## Background
A specialist maker of cleaning equipment sells through dealers to facade contractors, who now hire lifts or rope teams for each wall. It wants a hose-fed cleaning drone that carries its own tank of detergent, and an engine-driven pressure washer that feeds it from the ground. Sites have a water tap but often no mains power. Dealers assemble, repair and demonstrate the set, so wearing parts must come off with hand tools.

## Goals
- Wash at 200 bar at the pump and at least 12 L/min, through 50 m of hose.
- Carry 52 L of detergent in flight, with the hose attached.
- Work for 10 minutes on the hose with the tank empty, with a fifth of the charge left.
- Let the operator set the jet at least 10° up or down, and keep it clear of the rotors.
- Land under control after any one rotor stops, or after one energy store fails, even with a full tank.

## Constraints
- Volume: 100 sets a year.
- Build cost: about €14,000 a set, with batteries and washer.
- Mass without liquid or hose: 115 kg for the set, of which the aircraft is 60 kg and the washer 55 kg.
- Width in flight: 3.6 m at most, over the rotors.
- Packed for transport, the aircraft passes a van door 1.3 m wide and 1.85 m high.
- The washer passes a garden gate 750 mm wide.
- Flight supply is 51.8 V nominal, to suit the dealers' chargers.
- Hose couplings are M22 x 1.5; nozzles fit a 1/4 inch quick socket.
- Protection is IP56: the aircraft works in its own spray and is hosed down afterwards.

The designer's answer:

## What the hose and the tank ask of the rotors

The aircraft comes to 70 kg with its batteries. Fifty metres of full hose add 12 kg and a full tank 52 kg, so it flies at 82 or 134 kg.

The jet pushes back with 0.233 kg/s x 200 m/s = 47 N; I take 50 N. On the hose alone the aircraft leans atan(50/804) = 3.6° to hold it.

## Eight rotors, so that one may stop

If a rotor stops, the others must still balance roll, pitch and yaw. The full aircraft weighs 1,315 N.

| Layout within 3.6 m | Largest rotor | After one stops |
|---|---|---|
| Four | 1,775 mm | Cannot hold its attitude |
| Six | 1,286 mm | Four carry 329 N each |
| Eight | 1,019 mm | Four of the seven carry 232 N each |

Four large rotors would hover most cheaply, but fail the safety goal. Eight win: their highest load rises by 41 %, against 50 % with six. I use 915 mm propellers on a 1,260 mm radius, which leaves 50 mm between discs.

| Axis | Need | Available |
|---|---|---|
| Rotor, on the hose | 101 N, 4.5 N m | 8.75 N m steady |
| Rotor, full tank | 164 N, 7.3 N m (7.6 at the front) | 8.75 N m steady |
| Rotor, one stopped, full tank | 232 N, 10.3 N m, a little more at the front | 11.4 N m for seconds |
| Arm lock | 255 N x 962 mm / 47.8 mm = 5.1 kN | 38 kN pin |
| Washer crank | 16 N m at 3,400 rpm | 25 N m peak |

The motors are direct-drive, with no reducer. Thrust passes from the shaft by a clip to the lower of two 6001 bearings. The magnet ring is shrunk onto the bell; four dogs between its magnets carry the torque if cold eases the fit.

## Arms that pass a van door

The arms must fold. Downward they would hit the floor: they reach 1,034 mm from hinges that lie 638 mm up. So they fold upward, on a hardened pivot, and one ball-lock pin holds them spread or folded.

The boom is 45 x 1.5 carbon tube. At the socket's mouth the peak moment is 255 N x 882 mm = 225 N m, and the stress 225,000 / 2,157 = 104 MPa.

Each root fork stands between two hub plates. Its 245 N m becomes about 3.5 kN in each plate, which two dowels can take without the screws: 3,500 / (2 x 6 x 3) = 97 MPa on the plate's holes, against a yield of about 276 MPa. Carbon plates would save about 0.8 kg each before cut-outs, but the cost aim decides for laser-cut aluminium.

## Two packs and a sealed power case

One 56 Ah pack would weigh 20 kg and leave no reserve. Two 28 Ah packs in parallel weigh 10 kg each, and sit left and right outside the hub. A full hover takes 425 A, so each pack has a 500 A blind-mate plug and 50 mm² leads.

Busbars, eight 150 A fuses and the hub board lie in a sealed case. Each terminal clamps metal on metal, onto a brass insert 1 mm proud of the plastic, so the screw's preload never rests on nylon. An unbroken power pair and a signal lead run inside each arm; a bight in the hub gives the length that a fold takes.

## A tank between the legs

Hung under the hub, the tank needs no frame of its own: two folded rails join it to the splayed legs. Its front and sides slope down to the sump. It reaches forward to a filler ahead of the canopy, which puts the liquid's centre 85 mm forward; the front rotors' 7.6 N m is the price. The roof lies above the filler and would keep in about 2 L of air. A bleed valve in the roof, pressed as the tank fills, lets it out; the neck's rim stands 11.5 mm above the roof's inside, so the liquid follows. The hose hangs 263 mm behind the centre, on a coupling that parts at 400 N.

## A lance that reaches past the discs

With the lance level, the nozzle stands 441 mm ahead of the discs. A 30 mm carbon spar carries the steel pressure tube. A bracket on the front cross tube would hold pitch by friction alone. I use a bow with tee clamps on the two splayed legs, so the tubes' shape stops it turning. Curved slots give 15° each way; fully up, the spar passes the rotors by about 57 mm.

## The washer

Hydraulic power is 14 L/min x 20 MPa = 4.7 kW. A bought 13 hp engine drives a three-plunger pump directly. Two bearers reach forward under the pump, so the set stands between its four rubber mounts. The frame is two bent aluminium hoops, tied by deck, panel and roof. In stainless steel it would weigh 15.7 kg and bring the washer to 62 kg, 7 too many. In aluminium it weighs 8.1 kg, with tube walls of 2 mm where steel would need 1.2, and a deck of 3 mm where steel would need 2. That deck is no softer than the steel one: 3³ x 70 / (2³ x 193) = 1.2 times as stiff.

## Pieces at 100 sets a year

| Pieces | Material | Process and what it asks |
|---|---|---|
| Hub plates, battery carriers | 6061 | Laser-cut; flat |
| Tank rails, hose anchor | 5052 | Laser-cut, folded |
| Forks, sockets, controller boxes | 6061 | Milled; radii for the cutter |
| Motor pods; saddles and caps | 6063 | Extruded, sawn; constant section |
| Motor bases, bells | 6061 | Turned, then milled from below |
| Pivots, motor shafts | Stainless 420 | Turned, hardened, ground |
| Blade clamps | 7075 | Milled |
| Blades, 800 of each hand | PA6-GF30 | Moulded in two shots; no wall over 4.5 mm |
| End caps; battery guides | PC; PP | Moulded; draft |
| Power case | PA12 | Powder-sintered, sealed against pores |
| Canopy | ASA | Vacuum-formed; skirt drafted 3° |
| Tank | HDPE | Rotomoulded; rounded, even wall |
| Legs, lance bow | 6061 | Bent soft, then aged |
| Cart frame | 6061 tube, 5052 sheet | Tube bent soft, then aged; sheet laser-cut, folded; welded |

Motor kits, controllers, packs, carbon tubes, engine, pump, wheels, valves and couplings are bought.

## Assembly and service

1. Fill the power case on the bench; close the hub round it and fit the avionics.
2. Join legs and bow, bolt them under the forks, then add tank and lance.
3. Pin in the arms. Their leads come with lugs on, so seals and hinge bushes are slit to go round them.
4. Set each motor down: two dowels lead its phase plug into the controller.
5. Fit canopy, packs and blades.

A dealer takes off a motor with its propeller by four screws. Hand tools also free the blades (two screws a propeller), each wheel (one) and the detergent pump (four); nozzles unplug. Motor bearings are pressed in, so a worn one means changing the motor. Four bolts free the tank and its rails from the legs, once its leads and hoses are off.

## Check against the brief

The model that follows still lacks the stronger motors and controllers and the arm and pin switches asked for here; all of these, the choice of packs that can give 425 A, the makers' word on the washer's mass, the costing, and the buyer's answer on the aircraft's mass, hold up its release.

| Target | Verdict |
|---|---|
| 200 bar, 12 L/min, 50 m | Met by the pump's rating, 14 L/min; the 8 mm hose costs about 15 bar |
| 52 L in flight | The motors' steady torque suffices; the roof's bleed valve lets out all but about 0.2 L of the air, and the full 52 L is to be tested; see also below |
| 10 minutes on the hose | 56 Ah x 0.8 / 200 A = 13 min; to be tested |
| Jet 10° up or down, clear of the rotors | Met: 15° each way from the frame, which leaves 11° up when the aircraft leans 3.6° into the jet |
| One rotor stopped | Missed with a full tank: torque suffices for seconds, and a descent from a facade takes longer. Stronger motors and controllers are to be worked out, which hold the 10.3 N m, and the front's little more, steadily and with reserve to steer; they add mass. Landing to be tested |
| One pack failed | Not shown: 425 A suits the 500 A plug, but is 15 times a 28 Ah pack's capacity per hour. Its cells, fuse and protection board have no stated current and must be chosen for it, and the leads' heating worked out; landing to be tested |
| 115 kg: aircraft 60, washer 55 | Washer not yet shown: 46.6 kg of engine, pump, wheels and fittings + 8.1 kg of frame = 54.7 kg, only 0.3 kg under, so the makers must confirm the bought parts' masses, and any excess must come off the frame; the frame's welds are to be tested against the engine's shaking. Aircraft and set missed: 70 + 55 = 125 kg. Carbon hub plates would save at most 2 x 0.8 = 1.6 of the aircraft's 10 kg, so I ask the buyer: may it weigh 70 kg, plus what the stronger motors add? |
| 3.6 m wide | Met, 3.24 m |
| Van door | Met, 1.16 x 1.67 m with the blades turned down along the arms |
| 750 mm gate | Met, 670 mm |
| 51.8 V, couplings, nozzles | Met: 14 cells x 3.7 V = 51.8 V; M22 x 1.5 from valve to lance; 1/4 inch quick socket |
| IP56 | Power case, packs and controllers are sealed; lamp, camera, receiver, antennas, level sensor and tank pump have no stated rating; to be tested |
| €14,000 | Not costed, which must be done before release; served by aluminium plates, a rotomoulded tank and a bought engine and pump |

Of these trade-offs I accept only the detergent pump's; the mass, the arm pins and the blades stay open:

- Aluminium plates and the sealed case add to the excess mass.
- The 5 L/min detergent pump needs 10.4 minutes for a full tank. At an average of about 310 A that is 54 of 56 Ah, so the packs must be changed partway.
- No sensor watches the arm pins; they are checked before each flight. If one is left out, thrust folds its arm up in the air, so each fork needs two sealed switches, one that only the spread arm closes and one that only a pin locked in the flight hole closes, and no rotor may start until all sixteen are closed. This need is missed until the switches' seats in the fork, and their leads' way into the sealed case, are worked out.
- Nylon blades soak up water. I estimate flutter only above 5,000 rpm, against 4,000 at peak; the stronger motors may raise that peak, so this is to be tested up to their top speed.

design.py (build123d, millimetres) builds the pieces and their assembly, and ends with product, the parts list, where each made piece names the folder of its shop programs. Its other words: bodies: what moves as one, the first standing still; joins: how the copies of a body hold; joints: a tree, each at 0 in the pose drawn; stops: copies that meet at the end of a range; cables: drawn only; order: each copy with the way it comes from, and how far; show: about six seconds of the product at work; yearly: how many are made in a year; spec: the ratings, loads, sizes and flows of such a product; drives: what moves each axis; tools: tool points with their payload; balances: it walks, flies, swims or balances. Part 1 of 5:

FILE: design.py
"""Hose-fed cleaning octocopter with a 52 L belly tank, and its engine-driven pressure washer. The nose points to -y."""
import functools
import math

from build123d import *


X, Y, Z = Vector(1, 0, 0), Vector(0, 1, 0), Vector(0, 0, 1)
PITCH = {3: 0.5, 4: 0.7, 5: 0.8, 6: 1, 8: 1.25, 10: 1.5}
CLEAR = {3: 3.4, 4: 4.5, 5: 5.5, 6: 6.6, 8: 9}
LEAD_IN, PIN_LEAD_IN = 1, 0.5


def polar(r, degrees):
    return r * math.cos(math.radians(degrees)), r * math.sin(math.radians(degrees))


def four(x, y):
    return [(x, y), (-x, y), (-x, -y), (x, -y)]


def tan(degrees):
    return math.tan(math.radians(degrees))


# Airframe: eight arms on a regular octagon
ARMS, ARM_Z, MOTOR_R, HINGE_R = 8, 615, 1260, 298
AZIMUTHS = [360 / ARMS * (k + 0.5) for k in range(ARMS)]
SIDE_ARMS, NOSE_ARMS = (0, 3, 4, 7), (1, 2, 5, 6)
DIAGONAL_SIDE = [(-1) ** k for k in range(ARMS)]  # each arm's lock pin goes in from a diagonal gap, clear of batteries, nose and tail
ROTOR_POSE = [96, 102, 78, 84] * 2  # from each arm's line
TUBE_D, TUBE_WALL, TUBE_FIT = 45, 1.5, 45.2  # roll-wrapped carbon tube

# Root fork and arm socket, about the hinge line; the arms fold upward
FORK_BACK, FORK_FACE, FORK_NOSE, FORK_R, FORK_W, FORK_H, FORK_GAP = -45, -8, 22, 9, 60, 68, 36.3
FORK_MID, FORK_WINDOW, FORK_EYE, FORK_WAIST, FORK_THREAD = -27, (30, 44, 7), (36, 24), (2, 26), 12.5
FORK_SCREWS = [(FORK_MID + x, y) for x in (-12, 12) for y in (-21, 21)]
FORK_DOWELS, DOWEL_D, DOWEL_L, DOWEL_SEAT, DOWEL_HOLE = [(-38, -8), (-38, 8)], 6, 10, 8.5, 6.1
PIN_D, PIN_R, PIN_Z, LOCK_X, FOLD = 8, 3.98, 23, 13, 90  # the pivot is of quenched and tempered bar, skin-hardened and ground
FORK_PINS = [(0, PIN_Z), (LOCK_X, -PIN_Z), (LOCK_X, PIN_Z)]  # pivot; lock pin in flight, where it carries 5.1 kN; lock pin with the arm folded
TONGUE_PINS = [*FORK_PINS[:2], (0, PIN_Z - LOCK_X)]
TONGUE_W, TONGUE_H, TONGUE_END, TONGUE_R, TONGUE_PLAY = 36, 62, 24, 9, 0.2
TONGUE_BACK = FORK_FACE + TONGUE_PLAY
TONGUE_BORE, TONGUE_BORE_Z, TONGUE_ROOM, TONGUE_ROOM_Z, TONGUE_WEB = 21, -6, 30, -2, 8
REST_Z, REST_L, REST_THREAD = -27.5, 10, 12  # the spread arm rests on a set screw, which is set to bring the lock holes in line
SLEEVE_D, SLEEVE_END, SLEEVE_FLOOR, CROSS_X, CROSS_FLAT = 54, 80, 28, 60, 26
PIVOT = [(6, 2), (6, 0), (PIN_R, 0), (PIN_R, -60.2), (3, -60.2), (3, -60.95), (PIN_R, -60.95), (PIN_R, -62.5), (PIN_R - 0.5, -63)]
LOCK_PIN = [(4, 30), (4, 25), (11, 25), (11, 22), (5, 17), (5.5, 0), (PIN_R, 0), (PIN_R, -66), (PIN_R - 1, -68)]  # button, grip and shank
BALL_R, BALL_Z, BALL_OUT, BALL_TRAVEL = 1.5, -61.4, 0.8, 0.9  # one of the pin's two locking balls is drawn, and its spindle is not
COVER_X, COVER_T, COVER_W, COVER_FOOT = -8.2, 2, 16, 6

# Hub
PLATE_T, PLATE_FLAT, PLATE_TIP, HATCH_FLAT = 3, 270, 288, 121
FLOOR_Z, DECK_Z = ARM_Z - FORK_H / 2, ARM_Z + FORK_H / 2 + PLATE_T  # upper faces of the two plates
STANDOFF_D, STANDOFF_THREAD = 10, 11
STANDOFFS = [*four(135, 135), (0, 252), (0, -252)]
WALL_X, WALL_T, WALL_W, WALL_TABS, WALL_TAB_W, LEAD_HOLE, LEAD_Z = 262, 2, 146, (-35, 35), 20, 40, -6
FLOOR_GROMMETS, DECK_GROMMETS, GROMMET_HOLE = [polar(165, 225), polar(165, 315)], [polar(165, 135), polar(165, 225)], 16
CONTROLLER_AT, POWER_AT, CAN_AT, RADIO_AT = (0, -165), [(-150, 0), (-195, 0)], (160, 0), (0, 165)
DECK_WINDOWS, DECK_WINDOW_D, FLOOR_WINDOW_D = [polar(190, a) for a in AZIMUTHS], 76, 150
ANCHOR_Y, ANCHOR_SCREWS, ANCHOR_W, ANCHOR_T, ANCHOR_R, ANCHOR_FOOT, ANCHOR_DROP = 190, four(28, 14), 80, 5, 6, (-24, 28), 58
COUPLING_M, COUPLING_ENDS, COUPLING_THREAD = 22, (-26, 22), 12  # M22 x 1.5 pressure-washer coupling
ELBOW_REACH, ELBOW_DROP, BREAKAWAY_L, GUARD_L, GUARD_GRIP, TETHER_D = 24, 34, 68, 110, 20, 14

# Sealed power case, from the lower plate up
CASE_SIDES, CASE_FLAT, CASE_WALL, CASE_FLOOR, CASE_H, CASE_RIM, CASE_LID_T = 16, 108, 3, 2.5, 84, 4.5, 3
CASE_SEAL_T, CASE_SEAL_SET, CASE_LUG_D, CASE_LUG_H = 3, 2, 10, 9
CASE_LUGS, CASE_FEET = [polar(115.5, a - 180 / CASE_SIDES) for a in AZIMUTHS], [polar(97, a) for a in (45, 135, 225, 315)]
BUS_T, MINUS_RING, MINUS_Z, PLUS_RING, PLUS_Z, FUSE_PITCH, FUSE_T = 3, (51, 63), 29, (33, 51), 38, 30, 1  # radii and upper faces
MINUS_LOBE, MINUS_PAD, MINUS_SPOKE, PLUS_BRIDGE, PLUS_NOTCH = (26, 35, 6), 24, 14, 24, 11
PLUS_R, SOCKET_R = sum(PLUS_RING) / 2, CASE_FLAT - CASE_WALL
FUSE_R, MINUS_Y, MINUS_SPLAY = PLUS_R + FUSE_PITCH, 19.5, 35  # an arm's plus lug lies on its fuse, its minus lug beside it
# A terminal is all metal: its screw draws a disc spring, the lug or fuse and the bar onto a brass insert, which stands proud of its boss. By thread:
TERMINAL_INSERT = {6: (10, 10), 8: (13, 12)}  # across flats, length
TERMINAL_BOSS, INSERT_PROUD, INSERT_PLAY = {6: 15, 8: 19}, 1, 0.3
DISC_SPRING = {6: (6.4, 14, 1.5), 8: (8.4, 18, 2)}  # DIN 6796; 4 and 8 kN put 80 and 100 MPa on the inserts' faces. They are drawn flat
LUG_PALM, LUG_T, LUG_BARREL, LUG_REACH = {6: 12, 8: 22}, {6: 1.5, 8: 4}, {6: 7, 8: 14}, {6: 22, 8: 37}  # tube lugs for 10 and 50 mm2
LEAD_SPREAD, SIGNAL_Y, POWER_LEAD, SIGNAL_LEAD, INLET_LEAD, BIGHT = 4, 5.5, 6, 3, 12, 62
ARM_LEADS = [(POWER_LEAD, 0, LEAD_SPREAD), (POWER_LEAD, 0, -LEAD_SPREAD), (SIGNAL_LEAD, SIGNAL_Y, 0)]  # plus, minus and signal: d, y and z in gland and hinge bush
SOCKET_Z = PLUS_Z + FUSE_T + LUG_BARREL[6] / 2 - LEAD_SPREAD
ARM_GLAND_M, ARM_GLAND_FLATS, ARM_GLAND_BORE, ARM_GLAND_NUT, ARM_GLAND_NOSE, ARM_GLAND_L = 25, 30, 17, 5, 17, 24  # a lug passes beside the other lead
ARM_SEAL, ARM_SEAL_Z, ARM_SEAL_SET, ARM_CAP_Z = (20, 13), 9, 11.5, 8
INLETS, INLET_M, INLET_L, INLET_NUT, INLET_R = (0, 180), 20, 26, 5, (60, 18)
INLET_Z = (MINUS_Z - BUS_T - LUG_BARREL[8] / 2, 49)  # a pack's minus lug lies under its bar, its plus lug on top
FUSED, SOCKET_M, SOCKET_L, SOCKET_NUT, SOCKET_THREAD, SOCKET_BACK, PLUG_L, TAB_W, TAB_T, TAB_AT = (90, 270), 24, 14, 3.5, 7, 12, 38, 10, 2, (76, -13)
GLAND_M, GLAND_Z, GLAND_L, GLAND_THREAD, GLANDS = 12, 56, 20, 8, {"level": (225, -10), "lamp": (225, 10), "controller": (315, -10), "pump": (315, 10)}
BOARD_FLAT, BOARD_T, BOARD_LIFT = 56, 1.6, 58
BOARD_POSTS, BOARD_PLUG_R = four(26, 26), 47
BOARD_PLUGS = {"supply": (0, -36), "lamp": (0, 36), "pump": (36, 0), "level": (-36, 0)}
INSERT_L = {3: 6, 4: 6}

# Canopy, from its rim; a facet is (azimuth, lower point, upper point) in a radial section
CANOPY_T = 2.05  # drawn from 3 mm sheet
CANOPY_Z, CANOPY_R, SKIRT_FLAT, SKIRT_CORNER, SKIRT_DRAFT, LEDGE, CREST = 577, 4, 283, 293, 3, 101, 174
SKIRT = [(22.5 * k, (r, 0), (r - LEDGE * tan(SKIRT_DRAFT), LEDGE)) for k, r in enumerate([SKIRT_FLAT, SKIRT_CORNER] * ARMS)]
DOME = [(270, (276, LEDGE), (142, CREST)), (90, (272, LEDGE), (-100, CREST)), *[(a, (230, LEDGE), (75, CREST)) for a in (0, 180)],
        *[(a, (272, LEDGE), (154, CREST)) for a in (225, 315)], *[(a, (240, LEDGE), (100, CREST)) for a in (45, 135)]]
SCOOP_FLOOR, SCOOP_HALF, SCOOP_SIDE = [(185, 160), (215, 113), (293, 84)], 26, (-0.3, 0.8, -0.5)
MAST_Y, MAST_SEAT, MAST_NICHE, MAST_TOP = -235, 115, 20, 850
NOTCH_HALF, NOTCH_TOP, NOTCH_R = 41, 82, 272
CANOPY_SCREWS = [(250, 0), (150, 215), (-150, 215), (-250, 0)]
ANTENNAS = [(222, 145), (-222, 145)]
NOSE_Z, NOSE_W, NOSE_H, NOSE_T, NOSE_EYES, NOSE_EYE_D, NOSE_SCREWS = 33, 116, 48, 10, [(-38, 6), (38, 6)], 14, [(-16, -8), (16, -8)]
MAST_D, MAST_WALL, MAST_L = 10, 1.5, 126
MAST_FOOT = [(6.25, 45), (8, 3), (11, 3), (11, 0), (6, 0), (6, -0.5), (5.3, -0.5), (5.3, -2), (6, -2), (6, -9.3), (5.3, -10)]
MAST_FOOT_BORE = [(3, -10), (3, 25), (5.1, 25), (5.1, 45)]

# Batteries and their carriers
BATTERY_X, BATTERY_W, BATTERY_D, BATTERY_DROP, BATTERY_HEAD = 450, 200, 130, 257, (220, 174, 56)
STRAP_X, STRAP, STRAP_Z, BUCKLE, HEAD_SCREWS = 44, (12, 3), (-190, -4), (22, 4), [(47, 14, 3), (88, 23, 0)]  # a screw: x, z, depth of its face
CARRIER_END, CARRIER_HALF, CARRIER_H = 578, 104, FORK_H + 4 * PLATE_T
CARRIER_POSTS = [(x, y) for x in (375, 545) for y in (-92, 92)]
LATCH_Y, CLINCH_HOLE = 97, 6.4
# The guide's ribs flare at both ends, and its shelf carries the plug that the pack seats on; its two keys stop a pack that is turned round
CARRIER_WINDOW, WINDOW_R = (234, 164), 10
GUIDE_WALL, GUIDE_RIB, GUIDE_STOP, GUIDE_FUNNEL, GUIDE_DRAFT, GUIDE_PLAY, BUFFER = 2.7, 2.4, 3.5, 25, 0.55, 0.6, 4  # at the parting, which lies on the shelf
PACK_RIBS, BUFFER_RIBS, GUIDE_STOPS = (42, 70), (59, 94), (50, 55)  # along the ends, along the sides
DOCK_X, DOCK_W, DOCK_Z, DOCK_SCREWS, SHELF_T = (-100, -74), 54, (-62, -34), [(-87, -18), (-87, 18)], 3
DOCK_POLES, DOCK_SHROUD, DOCK_PIN, DOCK_CAN = (-15, 15), (22, 22), (14, 20), (5, 14)  # d and length; the pack's pins enter shrouded sleeves, and the CAN contact mates last
KEY_Y, KEY_X, KEY_TOP = 33, -86, -8

# Motor pod, about the motor's axis at the height of the arm's
POD_HALF, POD_D, POD_TOP, POD_SHOULDER, LUG_W, LUG_Z, SLIT = 55, 52, 25, 25, 22, -40, 2
POD_CLAMPS, POD_CLAMP_Z, POD_SCREWS, POD_THREAD, CAP_THREAD = (-34, 34), -33, four(42, 20.5), 9.2, 8
LUG_CORNER = [(-POD_HALF, LUG_Z), (10 - POD_HALF, LUG_Z), (-POD_HALF, LUG_Z + 12)]  # cut off at the inboard end
POD_SLOTS, POD_SLOT, POD_HOLES, LEAD_X, LEAD_D, LEAD_BUSH, LEAD_BORE = (-23, 23), (24, 6), (-7, 7, 40), -18, 24, 12, 21
CAP_L, CAP_WALL, CAP_SCREWS, CAP_TAB, CAP_FLUTES, CAP_BOSS = 17, 3, [(-6, -32), (6, -32)], (22, 37), 8, 9
CAP_SLIDE = 0.8  # the cap's screws straddle the pod's slit, and move inward in slots as it closes on the tube
TUBE_END = 66
CAP_SEAT = TUBE_END - POD_HALF + 0.5
BOSS = [(22, 0), (22, -14), (19, -17)]
BOSS_BORE, BOSS_FLOOR, BOSS_VENT, BOSS_SCREWS = 36, 4, 10, [(-10, 6), (10, 6)]
BOX_IN, BOX_OUT, BOX_W, BOX_H, BOX_R, BOX_WALL, BOX_FLOOR, LID_T = -100, 55, 70, 23, 6, 2.5, 4, 2
BOX_SLANT, BOX_ROOM_IN = 24, -88  # the inboard end leans out over the tube
MOTOR_SCREWS, LID_SCREWS = four(24, 30.5), [(-92.5, -28), (-92.5, 28)]
MOTOR_DOWELS, MOTOR_DOWEL_D, MOTOR_DOWEL_L, MOTOR_DOWEL_IN, MOTOR_DOWEL_HOLE = [(14, -30.5), (14, 30.5)], 4, 20, 6, 4.1  # they lead the phase plug into its socket
BOX_RIB, BOX_INSIDE_R, BOX_DRAINS, DRAIN_D = (10, 25), 3.2, [(-66, -28), (-66, 28)], 4
ESC_IN, ESC_OUT, ESC_W, ESC_H, ESC_BASE, ESC_SCREWS, ESC_BOOT = -85, 43, 48, 18, 9, [(-52, -20), (28, 20)], (20, 10)
# Phase plug: three 7 mm pins in a row, 11 deep in 9 mm sleeves, which float in the controller's socket
PHASE_X, PHASE_PITCH, PHASE_W, PHASE_PIN, PHASE_PIN_L, PHASE_TOP, PHASE_FLANGE = -37, 12, 15, 7, 12, 54, (2, 1.5)
PHASE_PINS, ESC_SOCKET, ESC_COLLAR, PHASE_FLOAT, PHASE_END_PLAY = (-PHASE_PITCH, 0, PHASE_PITCH), 4, 3, 0.3, 1

# Outrunner motor; heights from the arm's axis. Bearings 6001, 12 x 28 x 8
BASE_Z, BASE_D, BASE_RIM, BASE_PAD, STEM_D, STEM_TOP, STATOR_Z = 50, 118, 56, 60, 36, 88, 64
BEARING_Z, BEARING_W, BEARING_D, SEAT_R, JOURNAL_R = (54.5, 80), 8, 28, 13.99, 5.995  # seats N7; the shaft, g6, slides in
PRELOAD_H = 1.2  # a wave spring on the upper inner ring draws the clip against the lower one; it is drawn as a plain ring
SPACER_L = BEARING_Z[1] - BEARING_Z[0] - BEARING_W - 0.1  # the spring takes up the bearings' play, then clamps both inner rings on this spacer
SPACER, SPACER_BORE, SPACER_LEAD_IN = [(8, 0), (8, 2), (12.2, 2), (12.2, 4), (8, 4), (8, SPACER_L)], 12.2, 0.5  # its rim keeps it in line until the shaft comes
BASE = [(BASE_D / 2, BASE_Z), (BASE_D / 2, BASE_RIM), (47, BASE_RIM), (47, BASE_PAD), (21, BASE_PAD), (21, STATOR_Z),
        (STEM_D / 2 - 0.02, STATOR_Z), (STEM_D / 2 - 0.02, STEM_TOP - 0.5), (STEM_D / 2 - 0.5, STEM_TOP)]
BASE_BORE = [(14.3, STEM_TOP), (SEAT_R, STEM_TOP - 0.3), (SEAT_R, BEARING_Z[1]), (12.5, BEARING_Z[1]), (12.5, BEARING_Z[0] + BEARING_W),
             (SEAT_R, BEARING_Z[0] + BEARING_W), (SEAT_R, BEARING_Z[0] + 0.3), (14.3, BEARING_Z[0]), (26, BEARING_Z[0]), (26, BASE_Z)]
BASE_VENTS, BASE_VENT = 36, (5, 54)  # width, radius of the round end
STATOR_D, STATOR_H, COIL_END, TEETH, MAGNETS, MAGNET_W = 113, 20, 3, 24, 28, 10
BELL_D, RING_BORE, RING_Z, RING_TOP, BELL_TOP = 124, 119, 57, 90, 100
SPIGOT_R = RING_BORE / 2 + 0.04  # the warmed ring is shrunk on up to the shoulder, and grips harder as the motor warms
BELL = [(RING_BORE / 2 - 0.5, 84.2), (SPIGOT_R, 84.7), (SPIGOT_R, RING_TOP), (BELL_D / 2, RING_TOP), (BELL_D / 2, 94), (60, 96), (28, BELL_TOP)]
DOGS, DOG_L, DOG_PLAY = 4, 3, 0.15  # dogs on the spigot reach between the magnets and carry the torque when cold eases the fit
BELL_ROOM, BELL_CEILING, BELL_HUB, BELL_HUB_Z, BELL_COLLAR = 114, 93, 44, 90, 16
BELL_VENTS, BELL_VENT_W, BELL_VENT_Z, BELL_HOLES, BELL_HOLE_R, BELL_HOLE_D = 12, 13, 93, 6, 41, 22
SHAFT_D = 12
SHAFT = [(5.5, 51), (JOURNAL_R, 51.5), (JOURNAL_R, 53.5), (4, 53.5), (4, 54.55), (JOURNAL_R, 54.55), (JOURNAL_R, 88.7), (6.02, 89.2),
         (6.02, BELL_TOP), (7.98, BELL_TOP), (7.98, 102.5), (7.5, 103)]

# Folding propeller, 915 across
BLADE_PIVOT, CLAMP_W, CLAMP_T, CLAMP_TOP_T, CLAMP_SCREWS = 37, 30, 4, 5, four(14, 9)
PILOT_D, POST_D, POST_THREAD = 16, 12, 12.5
WASHER_T, ROOT_T, ROOT_D, ROOT_BORE, BLADE_FOLD = 1, 13, 32, 12.2, (-141.4, 140.4)
SPRING_H = 1.5  # a wave spring, pressed to half its free height, gives the friction; it is drawn as a plain ring
POST_H = SPRING_H + 2 * WASHER_T + ROOT_T  # the screw seats the upper plate on the post
BLADE_Z = BELL_TOP + CLAMP_T + SPRING_H + WASHER_T + ROOT_T / 2
# The blade is solid and thickens into its eye. Water-soaked, it flutters above 5000 rpm; at 4000 it pulls 4.2 kN, 22 MPa in the shank
BLADE_LAND, AEROFOIL = 0.45, [(0, 0), (0.06, 0.62), (0.27, 1), (0.65, 0.5), (1, 0)]  # shares of the chord and of the rise
BLADE = [  # from the pivot; leading and trailing edge (y, z); rise above and below the chord. A rotor lifts 255 N at 4000 rpm
    (9, (11.5, 0), (-11.5, 0), 5.5, 5.5), (24, (14, 0.7), (-14, 0.1), 5.3, 5.3), (46, (17, 4), (-21, -2), 5.6, 4.2), (76, (22, 7.5), (-38, -7), 5.6, 2.6),
    (115, (25, 10), (-45, -9), 5.4, 1.6), (170, (25, 10.5), (-43, -7), 4.8, 1), (240, (22, 11.5), (-37, -2), 4, 0.4), (310, (18, 12), (-30, 2), 3, 0.1),
    (365, (13, 12), (-24, 5.5), 2.2, 0.1), (400, (7, 12), (-18, 8), 1.5, 0.1), (420, (-3, 11.5), (-12, 10.2), 0.7, 0.1)]
# It is moulded in two shots of one grade, so that no wall is over 4.5: the second fuses onto a core, which has the pivot's bush
CORE_BUSH, CORE_EYE, CORE_T, CORE_PIPS, PIP_D = 17, 29, 4.3, [(170, 6), (290, 5)], 3  # the pips centre the core in the second mould
CORE = [(9, (10, 0), (-7, 0), 1.6, 1.6), (24, (12, 0.7), (-8.5, 0.2), 1.7, 1.7), (46, (15, 4.1), (-12.5, -0.5), 2, 1.3), (76, (19.5, 7.6), (-22.5, -2.8), 2.2, 0.5),
        (115, (22, 10.1), (-22.5, -2), 2, 0.1), (170, (21, 10.6), (-16, 1.1), 1.5, 0.1), (240, (15, 11.4), (-6.5, 6.4), 0.7, 0.1), (310, (9, 11.5), (-1, 9.4), 0.2, 0.1)]

# Landing gear: a front and a rear frame, whose skids meet at y = 0
LEG_D, LEG_WALL, LEG_BEND, LEG_SPLAY, FOOT_X, FOOT_Y = 30, 2.5, 60, 18.5, 385, 385
SADDLE_L, SADDLE_W, SADDLE_T, SADDLE_H, LEG_SLEEVE_D = 38, 48, 6, 20, 10  # a saddle and its cap clamp each end of the cross tubes, which have no holes
SADDLE_X, BAR_Y = polar(HINGE_R + FORK_MID, AZIMUTHS[1])
SADDLE_HOLES = four(*tuple(Vector(FORK_SCREWS[-1][0] - FORK_MID, FORK_SCREWS[-1][1]).rotate(Axis.Z, AZIMUTHS[1]))[:2])  # under one diagonal of a left or a right fork
SADDLE_SCREWS = [(0, -19), (0, 19)]  # they draw the cap up to the saddle
BAR_Z = FLOOR_Z - PLATE_T - SADDLE_T - LEG_D / 2
BAR_X = FOOT_X - (BAR_Z - LEG_D / 2) * tan(LEG_SPLAY)
LEG_PATH = [(FOOT_X, 0, LEG_D / 2), (FOOT_X, -FOOT_Y, LEG_D / 2), (BAR_X, -BAR_Y, BAR_Z), (-BAR_X, -BAR_Y, BAR_Z), (-FOOT_X, -FOOT_Y, LEG_D / 2), (-FOOT_X, 0, LEG_D / 2)]
COUPLER_D, COUPLER_BORE, COUPLER_L = 24.7, 21, 120

# Tank, 52 L; facets as on the canopy
TANK_T, TANK_R, TANK_BLEND, TANK_TOP, TANK_BOTTOM, TANK_HALF, TANK_FRONT, TANK_BACK = 3.5, 10, 4, 505, 151, 286, 283, 72
TANK_CHIN = ((67, TANK_BOTTOM), (TANK_FRONT, 329))
TANK_BROW, TANK_NAPE = (270, (TANK_FRONT, 460), (240, TANK_TOP)), (90, (TANK_BACK, 385), (-45, TANK_TOP))
TANK = [(270, *TANK_CHIN), (270, (TANK_FRONT, 0), (TANK_FRONT, 1)), TANK_BROW, (90, (TANK_BACK, 0), (TANK_BACK, 1)), TANK_NAPE,
        *[(a, *p) for a in (0, 180) for p in (((117, TANK_BOTTOM), (TANK_HALF, 270)), ((TANK_HALF, 0), (TANK_HALF, 1)), ((TANK_HALF, 420), (236, TANK_TOP)))],
        *[(a, *p) for a in (228, 312) for p in (((343, 0), (343, 1)), ((343, 445), (295, TANK_TOP)))]]
FILLER_Y, FILLER_TOP, FILLER_BOTTOM = -343, 487, 348
FILLER = [(270, (341, FILLER_BOTTOM), (412, 419)), (270, (412, 0), (412, 1)), (90, (-215, 0), (-215, 1)), *[(a, (69, 0), (69, 1)) for a in (0, 180)]]
SHELF_HALF, SHELF_BOTTOM, SHELF_TOP = 270, 207, 315
SHELF = [(270, (-25, 0), (-25, 1)), (90, (140, 0), (140, 1)), *[(a, (SHELF_HALF, 0), (SHELF_HALF, 1)) for a in (0, 180)]]
NECK_HOLE, NECK_THREAD, NECK_PITCH, NECK_H, GASKET_T, GASKET_SET = 100, 120, 3, 26, 2, 1.65
NECK = [(49.4, -8), (49.9, -7.5), (49.9, 0), (NECK_THREAD / 2, 0), (NECK_THREAD / 2, NECK_H - 2), (NECK_THREAD / 2 - 2, NECK_H)]
NECK_BORE = [(51, NECK_H), (51, NECK_H - 4), (45, NECK_H - 4), (45, -8)]
LID = [(66, -23), (66, 4.5), (64.5, 6)]  # from the face that presses the gasket
LID_BORE = [(60.5, 0), (60.5, -6), (NECK_THREAD / 2, -6), (NECK_THREAD / 2, -23)]
LID_FLUTES, FLUTE_D, FLUTE_R, FLUTE_L = 24, 10, 70, 20
PORT_M, PORT_HOLE, PORT_STEM, PORT_NUT = 16, 16.5, 14, 5  # M16 x 1.5 bulkhead fittings
SUMP_PORTS, ELBOW_TURN, ELBOW_OUT = [(0, 17), (0, -17)], -60, (-28, 0, 12)  # the pump draws from the front port; the sight hose has its own behind it
INSERT_D, INSERT_FLANGE, RAIL_SCREW_Y, RAIL_SCREW_Z = 16, 3, (-170, 40), 300
LEVEL_Y, LEVEL_Z, LEVEL_D = 105, 288, 16
BLEED_AT = (-200, -150)  # x and y in the roof, where a hand reaches in between leg and battery
SPARE_AT, SPARE_D, SIGHT_AT = (-160, 473), 12, (150, 480)  # x and z of a plugged port in the brow, and of the sight hose's in the back
PUMP_X, PUMP_Z, PUMP_FEET, PUMP_FOOT_T = -14, 223, four(41, 26), 6
RAIL_T, RAIL_R, RAIL_HALF, RAIL_STRIP, RAIL_WEB_HALF, RAIL_WEB, RAIL_BOLT_DROP = 3, 4, 355, 48, 285, 72, 30
RAIL_X = TANK_HALF + INSERT_FLANGE + RAIL_T
RAIL_Z = LEG_D / 2 + (FOOT_X - LEG_D / 2 / math.cos(math.radians(LEG_SPLAY)) - RAIL_X) / tan(LEG_SPLAY)

# Lance, on a bow that leaves a hand's room round the filler. Its tees sit on the two splayed front legs, across the axis of pitch,
# so that the tubes' shape, and not friction, keeps it from turning or sliding
BOW_WALL, BOW_Y, TEE_DROP = 2, -300, 68  # from the front cross tube; down the leg from its corner
LEG_WAY = (Vector(LEG_PATH[1]) - Vector(LEG_PATH[2])).normalized()
TEE_AT, BOW_X = BAR_X * X + TEE_DROP * LEG_WAY, BAR_X + (TEE_DROP - BOW_Y * LEG_WAY.Y) / LEG_WAY.X  # the bow leaves the leg at a right angle
BOW_WAY = (Vector(BOW_X, BOW_Y) - TEE_AT).normalized()
BOW_END = TEE_AT + (LEG_D / 2 + 1) * BOW_WAY
BOW_PATH = [tuple(BOW_END), (BOW_X, BOW_Y, 0), (-BOW_X, BOW_Y, 0), (-BOW_END.X, BOW_END.Y, BOW_END.Z)]
TEE_WALL, TEE_HALF, TEE_L, TEE_GAP, TEE_EAR, TEE_EAR_W, TEE_EAR_OUT = 2.5, 24, 54, 0.5, 5.5, 13, 22.5
TEE_SCREWS = [(-15, TEE_EAR_OUT), (15, TEE_EAR_OUT), (-TEE_EAR_OUT, -40), (TEE_EAR_OUT, -40)]
BRACKET_T, TILT_Z, TILT_ARM, TILT, LOCK_WASHER_T = 3, -55, 70, 15, 1.8
BRACKET = [(12, -12), (21, -TILT_Z), (-21, -TILT_Z), (-80, 30), (-84, 0), (-80, -30), (-60, -30)]  # from the pivot
HOLDER_L, HOLDER_THREAD, HOLDER_CLAMP_Z = 20, 13, -48
HOLDER_SIDE = [(19, 8), (19, -30), (9, -41), (9, -54)]
HOLDER_HALF, HOLDER_LUG = HOLDER_SIDE[0][0], HOLDER_SIDE[-1][0]
LANCE_D, LANCE_WALL, LANCE_L, LANCE_DROP, LANCE_BACK = 12, 1.5, 1500, -22, 32
SPAR_D, SPAR_BORE, SPAR_FIT, SPAR_START, SPAR_L = 30, 27, 30.1, 20, 1450  # a carbon tube carries the pressure tube, on three bushes
LANCE_BUSH_D, LANCE_BUSH_BORE, LANCE_BUSH_L = 26.8, 12.2, 16
LANCE_BUSHES = [SPAR_START + (SPAR_L - LANCE_BUSH_L) * k / 2 for k in range(3)]
FOAM_DROP, FOAM_HOSE, HOSE_CLIPS = -25, 10, (300, 680, 1060)

# Cart: x runs from the front panel to the handle
CART_AT, CART_YAW = (-1075, 1640), 54
PIPE_D, PIPE_WALL, PIPE_BEND, CART_L, CART_HALF, CART_TOP = 25, 2, 70, 765, 250, 672
BUSH_D, BUSH_WALL, BUSH_HOLE = 10, 1.5, 10.2  # welded through the tubes, for the bolts to clamp on
WHEEL_D, WHEEL_W, HUB_D, HUB_L, WHEEL_PLAY, AXLE_D, AXLE_WALL, AXLE_NUT, AXLES = 250, 58, 140, 60, 1, 20, 2, 16, (105, 672)
SILL_Z = WHEEL_D / 2 + AXLE_D / 2 + PIPE_D / 2
HOOP_PATH = [(CART_L - PIPE_D, 0, CART_TOP), (0, 0, CART_TOP), (0, 0, SILL_Z), (CART_L, 0, SILL_Z), (CART_L, 0, CART_TOP - 7)]
HANDLE_PATH = [(CART_L, -CART_HALF, CART_TOP - 4), (CART_L, -CART_HALF, 790), (975, -CART_HALF, 895), (975, CART_HALF, 895), (CART_L, CART_HALF, 790), (CART_L, CART_HALF, CART_TOP - 4)]
CHEEK, CHEEK_T, HANDLE_BOLTS = (-62, 16, 635, 735), 3, (684, 720)
CART_DECK_Z, CART_DECK_T, CART_DECK_X, CART_DECK_LIP = SILL_Z + PIPE_D / 2, 3, (82, 694), 54
PANEL_Z, PANEL_T, PANEL_LIP, NOZZLE_Y, NOZZLE_Z, NOZZLE_HOLE = (392, 537), 1.5, 18, 218, (518, 483, 448, 413), 16
ROOF_X, SIDE_RAIL, SIDE_RAIL_Z = (130, 380), (12, 30, 1.5), 415  # the fuel filler stands free behind the roof
TAB, TAB_Z, UPRIGHT = (58, 48, 3), (529, 572), (60, 3, 135)
WHEEL_IN = CART_HALF + PIPE_D / 2 + CART_DECK_T + WHEEL_PLAY
AXLE_L = 2 * (WHEEL_IN + HUB_L + WHEEL_PLAY)
CRANK_Y, CRANK_Z, CRANK_D, MOUNT_H, ENGINE_FOOT_T = 20, 306, 25.4, 15, 12
ENGINE_FOOT_X, ENGINE_FOOT_Y, MOUNT_X, BEARER_W, BEARER_T = (415, 520), (-148, 148), (290, 560), 30, 12  # engine and pump balance at x = 408
ENGINE_FEET, MOUNTS = ([(x, CRANK_Y + y) for x in xs for y in ENGINE_FOOT_Y] for xs in (ENGINE_FOOT_X, MOUNT_X))
# SAE J609 B flange: four 3/8-16 UNC on a 6.5 inch circle, 5.75 inch pilot, 1 inch keyed shaft
ENGINE_FACE, FLANGE_D, FLANGE_T, FLANGE_PILOT, PILOT_H, PUMP_BOLT_D, PUMP_BOLT_PITCH, PUMP_BOLT_L = 335, 186, 10, 146.05, 3, 9.525, 25.4 / 16, 25.4
PUMP_BOLTS = [polar(165.1 / 2, a) for a in (45, 135, 225, 315)]
PUMP_OUTLET, UNLOADER_AT, GLASS_AT, HEAD_BOLTS = (62, -125, 38), (175, -122, 62), (130, 19, 0), [(x, z) for x in (175, 215) for z in (-30, 22)]
VALVE_ENDS, VALVE_STEM, VALVE_TOP, VALVE_STOP = (-12, 60), 24, 19, 10


# Features
def rod(at, along, d, length, mode=Mode.ADD):
    with Locations(Plane(origin=at, z_dir=along)):
        Cylinder(d / 2, length, align=(Align.CENTER, Align.CENTER, Align.MIN), mode=mode)


def hole(at, along, d, depth):
    rod(at, along, d, depth, Mode.SUBTRACT)


def tapped(at, along, m, depth):
    """A thread, and its core hole two pitches deeper."""
    hole(at, along, m, depth)
    hole(at, along, m - PITCH[m], depth + 2 * PITCH[m])


def mouth(at, along, d, size):
    """The lead-in of a bore."""
    with Locations(Plane(origin=at, z_dir=along)):
        Cone(d / 2 + size, d / 2, size, align=(Align.CENTER, Align.CENTER, Align.MIN), mode=Mode.SUBTRACT)


def turned(points, azimuths):
    return [tuple(Vector(x, y).rotate(Axis.Z, a))[:2] for a in azimuths for x, y in points]


def block(x, y, z, r=0, mode=Mode.ADD):
    """A box between pairs of coordinates, with all edges rounded to r."""
    box = Solid.make_box(x[1] - x[0], y[1] - y[0], z[1] - z[0], Plane((x[0], y[0], z[0])))
    add(box.fillet(r, box.edges()) if r else box, mode=mode)


def hexagon(at, along, flats, length, mode=Mode.ADD):
    with BuildSketch(Plane(origin=at, z_dir=along)) as sketch:
        RegularPolygon(flats / 2, 6, major_radius=False)
    extrude(sketch.sketch, amount=length, mode=mode)


def spin(*outlines):
    """Revolves (radius, z) points about z; one outline alone is closed along the axis."""
    points = [p for outline in outlines for p in outline]
    if len(outlines) == 1:
        points = [(0, points[0][1]), *points, (0, points[-1][1])]
    with BuildSketch(Plane.XZ) as sketch:
        with BuildLine():
            Polyline(*points, close=True)
        make_face()
    revolve(sketch.sketch, Axis.Z)


def pipe(points, radius, d, wall):
    with BuildLine() as path:
        FilletPolyline(*points, radius=radius)
    with BuildSketch(Plane(origin=points[0], z_dir=Vector(points[1]) - Vector(points[0]))) as ring:
        Circle(d / 2)
        Circle(d / 2 - wall, mode=Mode.SUBTRACT)
    sweep(ring.sketch, Wire(path.edges()))


def flange(t, r, start, end, leg, angle):
    """Bends a leg up (or down) from the edge start-end of a sheet that lies on z = 0; the sheet is left of that edge."""
    run = Vector(end) - Vector(start)
    out, up = run.normalized().cross(Z), math.copysign(1, angle)
    centre = Vector(0, t / 2 + up * (r + t / 2))
    at = lambda radius, part: centre + Vector(0, -up * radius).rotate(Axis.Z, angle * part)
    tip = Vector(*polar(leg, angle))
    with BuildSketch(Plane(origin=start, x_dir=out, z_dir=out.cross(Z))) as section:
        with BuildLine():
            ThreePointArc(at(r, 0), at(r, 0.5), at(r, 1))
            Polyline(at(r, 1), at(r, 1) + tip, at(r + t, 1) + tip, at(r + t, 1))
            ThreePointArc(at(r + t, 1), at(r + t, 0.5), at(r + t, 0))
            Line(at(r + t, 0), at(r, 0))
        make_face()
    extrude(section.sketch, amount=run.length, dir=run.normalized())


def facet(azimuth, a, b):
    """The plane through two (radius, z) points at that azimuth; its normal looks out of the body."""
    return Plane(origin=(*polar(a[0], azimuth), a[1]), z_dir=(*polar(b[1] - a[1], azimuth), a[0] - b[0]))


def faceted(planes, low, high, inset=0):
    """The convex body under the planes and between two heights, every face moved in by inset."""
    with BuildPart() as body:
        block((-900, 900), (-900, 900), (low + inset, high - inset))
        for plane in planes:
            split(bisect_by=plane.offset(-inset), keep=Keep.BOTTOM)
    return body.part


def straight_tube(tube_d, wall, length):
    with BuildPart() as part:
        rod((0, 0, 0), X, tube_d, length)
        hole((0, 0, 0), X, tube_d - 2 * wall, length)
    return part.part


# Standard parts
@functools.cache
def make_screw(kind, m, length):
    head, high = {"cap": (1.5 * m + 1, m), "button": ({3: 5.7, 4: 7.6, 5: 9.5, 6: 10.5, 8: 14}[m], 0.55 * m), "sunk": (2.24 * m, 0), "set": (m, 0), "hex": (m, 0)}[kind]
    with BuildPart() as part:
        if kind == "cap":
            spin([(m / 2, -length), (m / 2, 0), (head / 2, 0), (head / 2, high)])
        elif kind == "button":
            spin([(m / 2, -length), (m / 2, 0), (head / 2, 0), (head / 2, 0.15 * high), (0.42 * head, 0.6 * high), (0.22 * head, high)])
        elif kind == "sunk":
            spin([(m / 2, -length), (m / 2, -0.62 * m), (head / 2, 0)])
        else:
            rod((0, 0, 0), -Z, m, length)
        if kind == "hex":
            hexagon((0, 0, 0), Z, 13, 5.3)
        else:
            hexagon((0, 0, high), -Z, 0.55 * m, 0.4 * m, Mode.SUBTRACT)
    return part.part


@functools.cache
def make_nut(m, flats, high):
    with BuildPart() as part:
        hexagon((0, 0, 0), Z, flats, high)
        hole((0, 0, 0), Z, m, high)
    return part.part


@functools.cache
def make_ring(bore, outside, high):
    with BuildPart() as part:
        rod((0, 0, 0), Z, outside, high)
        hole((0, 0, 0), Z, bore, high)
    return part.part


def make_clip(groove, outside, high):
    with BuildPart() as part:
        add(make_ring(groove, outside, high))
        block((0, outside), (-0.42 * groove, 0.42 * groove), (0, high), mode=Mode.SUBTRACT)
    return part.part


def make_dowel(d, length):
    with BuildPart() as part:
        spin([(0.4 * d, 0), (d / 2, 0.1 * d), (d / 2, length - 0.1 * d), (0.4 * d, length)])
    return part.part


def make_insert(m):
    with BuildPart() as part:
        spin([(m / 2 + 0.5, -INSERT_L[m]), (m / 2 + 0.5, 0)], [(m / 2, 0), (m / 2, -INSERT_L[m])])
    return part.part


def make_pump_bolt():
    with BuildPart() as part:
        rod((0, 0, 0), -Z, PUMP_BOLT_D, PUMP_BOLT_L)
        hexagon((0, 0, 0), Z, 14.3, 6)
    return part.part


def make_pillar(flats, high, depth):
    """Spacer with an M4 thread in each end."""
    with BuildPart() as part:
        hexagon((0, 0, 0), Z, flats, high)
        hole((0, 0, 0), Z, 4, depth)
        hole((0, 0, high), -Z, 4, depth)
    return part.part


def make_clinch_nut():
    with BuildPart() as part:
        spin([(CLINCH_HOLE / 2, -0.9), (CLINCH_HOLE / 2, 0), (4.35, 0), (4.35, 2)], [(2.5, 2), (2.5, -0.9)])
    return part.part


def make_grommet(seat, sheet, bore):
    with BuildPart() as part:
        spin([(seat / 2 + 1, -2), (seat / 2 + 2, 0), (seat / 2, 0), (seat / 2, sheet), (seat / 2 + 1, sheet), (seat / 2, sheet + 2)], [(bore / 2, sheet + 2), (bore / 2, -2)])
    return part.part


def make_hoop_plug():
    with BuildPart() as part:
        spin([(PIPE_D / 2 - PIPE_WALL + 0.02, -8), (PIPE_D / 2 - PIPE_WALL + 0.02, 0), (PIPE_D / 2 - 0.2, 0), (PIPE_D / 2 - 1, 2)])
    return part.part


def make_rail_plug():
    w, h, wall = SIDE_RAIL
    with BuildPart() as part:
        with BuildSketch(Plane.YZ):
            RectangleRounded(w, h, 2)
        extrude(amount=1.5)
        with BuildSketch(Plane.YZ):
            RectangleRounded(w - 2 * wall + 0.04, h - 2 * wall + 0.04, 1.2)
        extrude(amount=-6)
    return part.part


# Hub
def on_arms(points, arms=range(ARMS)):
    """Points given from the hinge of each arm, in the hub's plan."""
    return turned([(HINGE_R + x, y) for x, y in points], [AZIMUTHS[k] for k in arms])


def plate_outline():
    with BuildSketch() as sketch:
        RegularPolygon(PLATE_FLAT, ARMS, major_radius=False, rotation=AZIMUTHS[0])
        with PolarLocations(PLATE_TIP - 20, ARMS, AZIMUTHS[0]):
            RectangleRounded(40, FORK_W, 3)
        with PolarLocations(PLATE_TIP + 10, ARMS, AZIMUTHS[0]):
            Rectangle(20, FORK_W, mode=Mode.SUBTRACT)
        with Locations(*on_arms(FORK_SCREWS)):
            Circle(CLEAR[5] / 2, mode=Mode.SUBTRACT)
        with Locations(*on_arms(FORK_DOWELS)):
            Circle(DOWEL_HOLE / 2, mode=Mode.SUBTRACT)
        with Locations(*STANDOFFS):
            Circle(CLEAR[4] / 2, mode=Mode.SUBTRACT)
        with Locations(*[(s * (WALL_X + WALL_T / 2), y) for s in (1, -1) for y in WALL_TABS]):
            Rectangle(WALL_T + 0.3, WALL_TAB_W + 0.4, mode=Mode.SUBTRACT)
    return sketch.sketch


def make_lower_plate():
    with BuildPart() as part:
        extrude(plate_outline(), amount=PLATE_T)
        for points, d in ((FLOOR_GROMMETS, GROMMET_HOLE), ([(x, ANCHOR_Y + y) for x, y in ANCHOR_SCREWS], CLEAR[5]), (CASE_FEET, CLEAR[4]), ([(0, 0)], FLOOR_WINDOW_D),
                          (DECK_WINDOWS[:1] + DECK_WINDOWS[3:], DECK_WINDOW_D)):  # the plate stays whole beside the hose anchor
            with Locations(*points):
                Hole(d / 2)
    return part.part


def make_upper_plate():
    with BuildPart() as part:
        extrude(plate_outline(), amount=PLATE_T)
        with BuildSketch():
            RegularPolygon(HATCH_FLAT, ARMS, major_radius=False, rotation=AZIMUTHS[0])
            fillet(vertices(), 10)
        extrude(amount=PLATE_T, mode=Mode.SUBTRACT)
        for points, d in ((DECK_WINDOWS, DECK_WINDOW_D), (DECK_GROMMETS, GROMMET_HOLE), (CANOPY_SCREWS, CLEAR[4])):
            with Locations(*points):
                Hole(d / 2)
    return part.part


def make_root_fork():
    w, h, gap = FORK_W / 2, FORK_H / 2, FORK_GAP / 2
    with BuildPart() as part:
        block((FORK_BACK, FORK_NOSE), (-w, w), (-h, h))
        fillet(edges().filter_by(Axis.Y).group_by(Axis.X)[-1], FORK_R)
        with BuildSketch():
            side = [(FORK_FACE, gap), (FORK_NOSE - LEAD_IN, gap), (FORK_NOSE, gap + LEAD_IN)]
            Polygon(*[(x, -y) for x, y in side], *side[::-1], align=None)
        extrude(amount=h, both=True, mode=Mode.SUBTRACT)
        with BuildSketch(Plane.XZ):
            with Locations((FORK_NOSE, 0)):
                SlotOverall(2 * (FORK_NOSE - FORK_WAIST[0]), FORK_WAIST[1])
            with Locations((FORK_MID, 0)):
                SlotOverall(*FORK_EYE, rotation=90)
        extrude(amount=w, both=True, mode=Mode.SUBTRACT)
        with BuildSketch(Plane.YZ.offset(FORK_FACE)):
            RectangleRounded(*FORK_WINDOW)
        extrude(amount=FORK_BACK - FORK_FACE, mode=Mode.SUBTRACT)
        chamfer(faces().filter_by(Axis.X).sort_by_distance((FORK_FACE, 0, h - 1))[0].inner_wires()[0].edges(), LEAD_IN)  # the leads slide over this edge
        for x, z in FORK_PINS:
            hole((x, w, z), -Y, PIN_D, FORK_W)
            for s in (1, -1):
                mouth((x, s * w, z), -s * Y, PIN_D, PIN_LEAD_IN)
        for s in (1, -1):
            for x, y in FORK_SCREWS:
                tapped((x, y, s * h), -s * Z, 5, FORK_THREAD)
            for x, y in FORK_DOWELS:
                hole((x, y, s * h), -s * Z, DOWEL_D, DOWEL_SEAT)
        tapped((FORK_FACE, 0, REST_Z), -X, 6, REST_THREAD)
    return part.part


def make_root_cover():
    """Closes the canopy's notch beside a fork; it is bonded to the cheek by its foot."""
    with BuildPart() as part:
        block((0, COVER_T), (0, COVER_W), (-FORK_H / 2, FORK_H / 2))
        fillet(edges().filter_by(Axis.X).group_by(Axis.Y)[-1], 4)
        block((-COVER_FOOT, 0), (0, COVER_T), (-FORK_H / 2, FORK_H / 2))
    return part.part


def post(length):
    with BuildPart() as part:
        rod((0, 0, 0), Z, STANDOFF_D, length)
        tapped((0, 0, 0), Z, 4, STANDOFF_THREAD)
        tapped((0, 0, length), -Z, 4, STANDOFF_THREAD)
    return part.part


def make_standoff():
    return post(FORK_H)


def make_carrier_post():
    return post(FORK_H + 2 * PLATE_T)


def make_side_wall():
    with BuildPart() as part:
        with BuildSketch():
            Rectangle(WALL_W, FORK_H - 0.4)
            with Locations(*[(x, 0) for x in WALL_TABS]):
                Rectangle(WALL_TAB_W, FORK_H + 2 * PLATE_T - 0.6)
            with Locations((0, LEAD_Z)):
                Circle(LEAD_HOLE / 2, mode=Mode.SUBTRACT)
        extrude(amount=WALL_T)
    return part.part


# Terminals by thread: azimuth, radius, offset, and the heights between which the stack lies. The arms' minus and plus lugs come last
TERMINALS = {6: [*[(a, PLUS_R, 0, PLUS_Z - BUS_T, PLUS_Z + FUSE_T) for a in AZIMUTHS],
                 *[(a, r, y, z - BUS_T, z + TAB_T) for a in FUSED for r, y, z in ((*TAB_AT, MINUS_Z), (PLUS_R, 0, PLUS_Z))],
                 *[(a, FUSE_R, s * MINUS_Y, MINUS_Z - BUS_T, MINUS_Z + LUG_T[6]) for a, s in zip(AZIMUTHS, DIAGONAL_SIDE)],
                 *[(a, FUSE_R, 0, PLUS_Z, PLUS_Z + FUSE_T + LUG_T[6]) for a in AZIMUTHS]],
             8: [*[(a, INLET_R[0], 0, MINUS_Z - BUS_T - LUG_T[8], MINUS_Z) for a in INLETS], *[(a, INLET_R[1], 0, PLUS_Z - BUS_T, PLUS_Z + LUG_T[8]) for a in INLETS]]}
BENCH_TERMINALS = len(TERMINALS[6]) - 2 * ARMS  # those that are bolted before the case goes into the hub


def on_case(azimuth, y, z):
    """A place on the inside of the case's wall; x looks outward."""
    return Rot(0, 0, azimuth) * Pos(SOCKET_R, y, z)


def case_outline(flat):
    with BuildSketch() as sketch:
        RegularPolygon(flat, CASE_SIDES, major_radius=False, rotation=180 / CASE_SIDES)
    return sketch.sketch


def insert_socket(m, top):
    """Its flats take the screw's torque; the screw's tip ends in the bore below."""
    flats, length = TERMINAL_INSERT[m]
    with BuildPart() as room:
        hexagon((0, 0, top), -Z, flats + INSERT_PLAY, length)
        rod((0, 0, top), -Z, m + 2, top - CASE_FLOOR)
    return room.part

def make_power_case():
    rim, seat = CASE_H - CASE_WALL, CASE_H + CASE_SEAL_SET
    with BuildPart() as part:
        extrude(case_outline(CASE_FLAT), amount=CASE_H)
        extrude(Pos(0, 0, CASE_FLOOR) * case_outline(SOCKET_R), amount=rim - CASE_FLOOR, mode=Mode.SUBTRACT)
        extrude(Pos(0, 0, rim) * case_outline(CASE_FLAT - CASE_RIM), amount=CASE_WALL, mode=Mode.SUBTRACT)
        for x, y in CASE_LUGS:  # the lid seats on these, outside its seal
            rod((x, y, seat), -Z, CASE_LUG_D, CASE_LUG_H)
            rod((0.97 * x, 0.97 * y, CASE_H), -Z, CASE_LUG_D, CASE_LUG_H - CASE_SEAL_SET)
        for m, terminals in TERMINALS.items():
            for a, r, y, top, _ in terminals:
                place = Rot(0, 0, a) * Pos(r, y)
                rod(place.position, Z, TERMINAL_BOSS[m], top - INSERT_PROUD)
                add(place * insert_socket(m, top), mode=Mode.SUBTRACT)
        for points, top, d in ((BOARD_POSTS, BOARD_LIFT, 8), (CASE_FEET, 10, 10)):
            for x, y in points:
                rod((x, y, 0), Z, d, top)
        for points, z, along, m in ((BOARD_POSTS, BOARD_LIFT, -Z, 3), (CASE_FEET, 0, Z, 4), (CASE_LUGS, seat, -Z, 4)):
            for x, y in points:
                hole((x, y, z), along, m + 1, INSERT_L[m] + 1.5)
        for a, y, z, m in (*[(a, 0, SOCKET_Z, ARM_GLAND_M) for a in AZIMUTHS], *[(a, 0, z, INLET_M) for a in INLETS for z in INLET_Z],
                           *[(a, 0, SOCKET_Z, SOCKET_M) for a in FUSED], *[(a, y, GLAND_Z, GLAND_M) for a, y in GLANDS.values()]):
            hole(on_case(a, y, z).position, Vector(*polar(1, a)), m + 0.5, CASE_WALL)
    return part.part


def make_case_seal():
    with BuildPart() as part:
        extrude(case_outline(CASE_FLAT), amount=CASE_SEAL_T)
        extrude(case_outline(CASE_FLAT - CASE_RIM), amount=CASE_SEAL_T, mode=Mode.SUBTRACT)
    return part.part


def make_case_lid():
    """Clear, so that the fuses can be seen."""
    with BuildPart() as part:
        with BuildSketch():
            add(case_outline(CASE_FLAT + 4))
            with Locations(*CASE_LUGS):
                Circle(CASE_LUG_D / 2 + 1)
                Circle(CLEAR[4] / 2, mode=Mode.SUBTRACT)
        extrude(amount=CASE_LID_T)
    return part.part


def busbar(outline, face):
    """It has a hole for each terminal whose stack it lies in."""
    with BuildPart() as part:
        extrude(outline, amount=BUS_T)
        for m, terminals in TERMINALS.items():
            with Locations(*[Rot(0, 0, a) * Pos(r, y) for a, r, y, low, high in terminals if low < face <= high]):
                Hole(CLEAR[m] / 2)
    return part.part


def make_busbar():
    """The minus bar runs under the fuses; a lobe between each two arms takes their lugs."""
    middle = sum(MINUS_RING) / 2
    with BuildSketch() as outline:
        Circle(MINUS_RING[1])
        with PolarLocations(middle + MINUS_LOBE[0] / 2, ARMS // 2, 360 / ARMS):
            RectangleRounded(*MINUS_LOBE)
        for tab in map(Vector, turned([TAB_AT], FUSED)):
            SlotCenterPoint((tab + tab.normalized() * middle) / 2, tab, MINUS_SPOKE)
        Circle(MINUS_RING[0], mode=Mode.SUBTRACT)
        with Locations(*[polar(INLET_R[0], a) for a in INLETS]):
            Circle(MINUS_PAD / 2)
    return busbar(outline.sketch, MINUS_Z)


def make_plus_busbar():
    """A bridge takes the two packs' lugs; the notches pass the board's posts."""
    with BuildSketch() as outline:
        Circle(PLUS_RING[1])
        Circle(PLUS_RING[0], mode=Mode.SUBTRACT)
        for post_at in BOARD_POSTS:
            SlotCenterPoint(Vector(post_at).normalized() * PLUS_RING[0], post_at, PLUS_NOTCH, mode=Mode.SUBTRACT)
        Rectangle(2 * PLUS_R, PLUS_BRIDGE)
    return busbar(outline.sketch, PLUS_Z)


@functools.cache
def make_lug(m):
    """Crimped tube lug, about its hole; the lead leaves along x."""
    palm, barrel, reach = LUG_PALM[m], LUG_BARREL[m], LUG_REACH[m]
    with BuildPart() as part:
        with BuildSketch():
            Circle(palm / 2)
            Rectangle(palm / 2 + 5, palm, align=(Align.MIN, Align.CENTER))
            Circle(DISC_SPRING[m][0] / 2, mode=Mode.SUBTRACT)
        extrude(amount=LUG_T[m])
        rod((reach, 0, barrel / 2), -X, barrel - 0.1, reach - palm / 2 - 2)
        hole((reach, 0, barrel / 2), -X, 0.7 * barrel, reach / 2)
    return part.part


def make_fused_socket():
    """Goes through the wall from inside, and seals by an O-ring in its flange. Its two tabs bolt to the busbars."""
    with BuildPart() as part:
        rod((0, 0, 0), X, SOCKET_M, SOCKET_L)
        rod((0, 0, 0), -X, SOCKET_M + 8, 3)
        block((-SOCKET_BACK, -3), (TAB_AT[1] - TAB_W / 2, 15), (MINUS_Z - SOCKET_Z, 8))
        for r, y, z in ((*TAB_AT, MINUS_Z), (PLUS_R, 0, PLUS_Z)):
            block((r - 6 - SOCKET_R, -SOCKET_BACK), (y - TAB_W / 2, y + TAB_W / 2), (z - SOCKET_Z, z - SOCKET_Z + TAB_T))
            hole((r - SOCKET_R, y, z - SOCKET_Z), Z, CLEAR[6], TAB_T)
    return part.part


def make_hub_plug():
    """From the foot of its socket's barrel; a coupling ring draws it onto its seal."""
    r, start = SOCKET_M / 2, SOCKET_L - SOCKET_THREAD
    with BuildPart() as part:
        spin([(r + 3, start), (r + 3, SOCKET_L + 6), (r, SOCKET_L + 8), (r - 1, PLUG_L)])
        hole((0, 0, start), Z, SOCKET_M, SOCKET_THREAD + 1.5)
    return part.part


def make_arm_fuse():
    with BuildPart() as part:
        with BuildSketch():
            with Locations((FUSE_PITCH / 2, 0)):
                RectangleRounded(FUSE_PITCH + 11, 12, 3)
            with Locations((0, 0), (FUSE_PITCH, 0)):
                Circle(CLEAR[6] / 2, mode=Mode.SUBTRACT)
        extrude(amount=FUSE_T)
        block((7.5, FUSE_PITCH - 7.5), (-6, 6), (0, 7))
    return part.part


def make_gland(m, flats, length, bore):
    with BuildPart() as part:
        spin([(m / 2, -GLAND_THREAD), (m / 2, 0), (flats / 2 - 0.5, 0), (flats / 2 - 0.5, length - 4), (flats / 2 - 2.5, length)])
        hexagon((0, 0, 0), Z, flats, 3.5)
        hole((0, 0, -GLAND_THREAD), Z, bore, length + GLAND_THREAD)
    return part.part


def make_arm_gland():
    with BuildPart() as part:
        rod((0, 0, -GLAND_THREAD), Z, ARM_GLAND_M, GLAND_THREAD + ARM_GLAND_NOSE)
        hexagon((0, 0, 0), Z, ARM_GLAND_FLATS, 5)
        hole((0, 0, -GLAND_THREAD), Z, ARM_GLAND_BORE, GLAND_THREAD + ARM_GLAND_NOSE)
        hole((0, 0, ARM_SEAL_Z), Z, ARM_SEAL[0], ARM_SEAL[1])
    return part.part


def make_gland_seal():
    """Slit to each of its three holes, so that it goes round leads that have their lugs."""
    with BuildPart() as part:
        rod((0, 0, 0), Z, *ARM_SEAL)
        for d, x, y in ARM_LEADS:
            hole((x, y, 0), Z, d, ARM_SEAL[1])
    return part.part


def make_gland_cap():
    r, face = ARM_GLAND_FLATS / 2, ARM_SEAL_Z + ARM_SEAL_SET
    with BuildPart() as part:
        spin([(r - 0.5, ARM_CAP_Z), (r - 0.5, face), (r - 4, ARM_GLAND_L)])
        hexagon((0, 0, ARM_CAP_Z), Z, ARM_GLAND_FLATS, 8)
        hole((0, 0, ARM_CAP_Z), Z, ARM_GLAND_M, face - ARM_CAP_Z)
        hole((0, 0, face), Z, ARM_GLAND_BORE, ARM_GLAND_L - face)
    return part.part


def make_hub_board():
    with BuildPart() as part:
        with BuildSketch():
            RegularPolygon(BOARD_FLAT, ARMS, major_radius=False)
            with Locations(*BOARD_POSTS):
                Circle(1.6, mode=Mode.SUBTRACT)
        extrude(amount=BOARD_T)
    return part.part


def make_module(length, width, high, sockets, fan=0):
    """A cased unit on the deck, with a row of sockets at each end."""
    with BuildPart() as part:
        with BuildSketch():
            RectangleRounded(length, width, 4)
        extrude(amount=high)
        chamfer(edges().group_by(Axis.Z)[-1], 1.5)
        for k in range(sockets):
            y = (k - (sockets - 1) / 2) * 14
            block((-length / 2 - 4, length / 2 + 4), (y - 5, y + 5), (5, 11))
        if fan:
            hole((0, 0, high), -Z, fan, 5)
            rod((0, 0, high - 5), Z, fan / 3, 4.5)
            with Locations((0, 0, high - 3.5)), PolarLocations(0, 3):
                Box(fan - 2, 3, 3)
    return part.part


ANCHOR_FLANGE = (ANCHOR_T, ANCHOR_R, (ANCHOR_W / 2, ANCHOR_FOOT[1]), (-ANCHOR_W / 2, ANCHOR_FOOT[1]), ANCHOR_DROP + 10, -90)


def make_hose_anchor():
    with BuildPart() as part:
        block((-ANCHOR_W / 2, ANCHOR_W / 2), ANCHOR_FOOT, (0, ANCHOR_T))
        flange(*ANCHOR_FLANGE)
        for x, y in ANCHOR_SCREWS:
            hole((x, y, 0), Z, CLEAR[5], ANCHOR_T)
        hole((0, ANCHOR_FOOT[1], ANCHOR_T - ANCHOR_DROP), Y, COUPLING_M + 0.5, 20)
    return part.part


def make_hose_coupling():
    """Bulkhead union; the tether screws on outside, the short hose to the lance inside."""
    start, end = COUPLING_ENDS
    with BuildPart() as part:
        rod((0, 0, start), Z, COUPLING_M, end - start)
        hexagon((0, 0, 0), Z, 27, 8)
        hole((0, 0, start), Z, 8, end - start)
    return part.part


def make_tether_elbow():
    """Swivels on the union, and lets the tether hang straight down."""
    with BuildPart() as part:
        hexagon((0, -ELBOW_REACH, 0), Y, 27, 16)
        rod((0, -10, 0), Y, 24, 23)
        rod((0, 0, 0), -Z, COUPLING_M, ELBOW_DROP)
        hole((0, -ELBOW_REACH, 0), Y, COUPLING_M, COUPLING_THREAD)
        hole((0, -ELBOW_REACH, 0), Y, 8, ELBOW_REACH + 4)
        hole((0, 0, 0), -Z, 8.5, ELBOW_DROP)
    return part.part


def make_breakaway():
    with BuildPart() as part:
        hexagon((0, 0, 0), -Z, 27, 16)
        spin([(13, -16), (15, -18), (15, -40), (12, -42), (12, -BREAKAWAY_L)])
        hole((0, 0, 0), -Z, COUPLING_M, COUPLING_THREAD)
        hole((0, 0, 0), -Z, 8, BREAKAWAY_L)
    return part.part
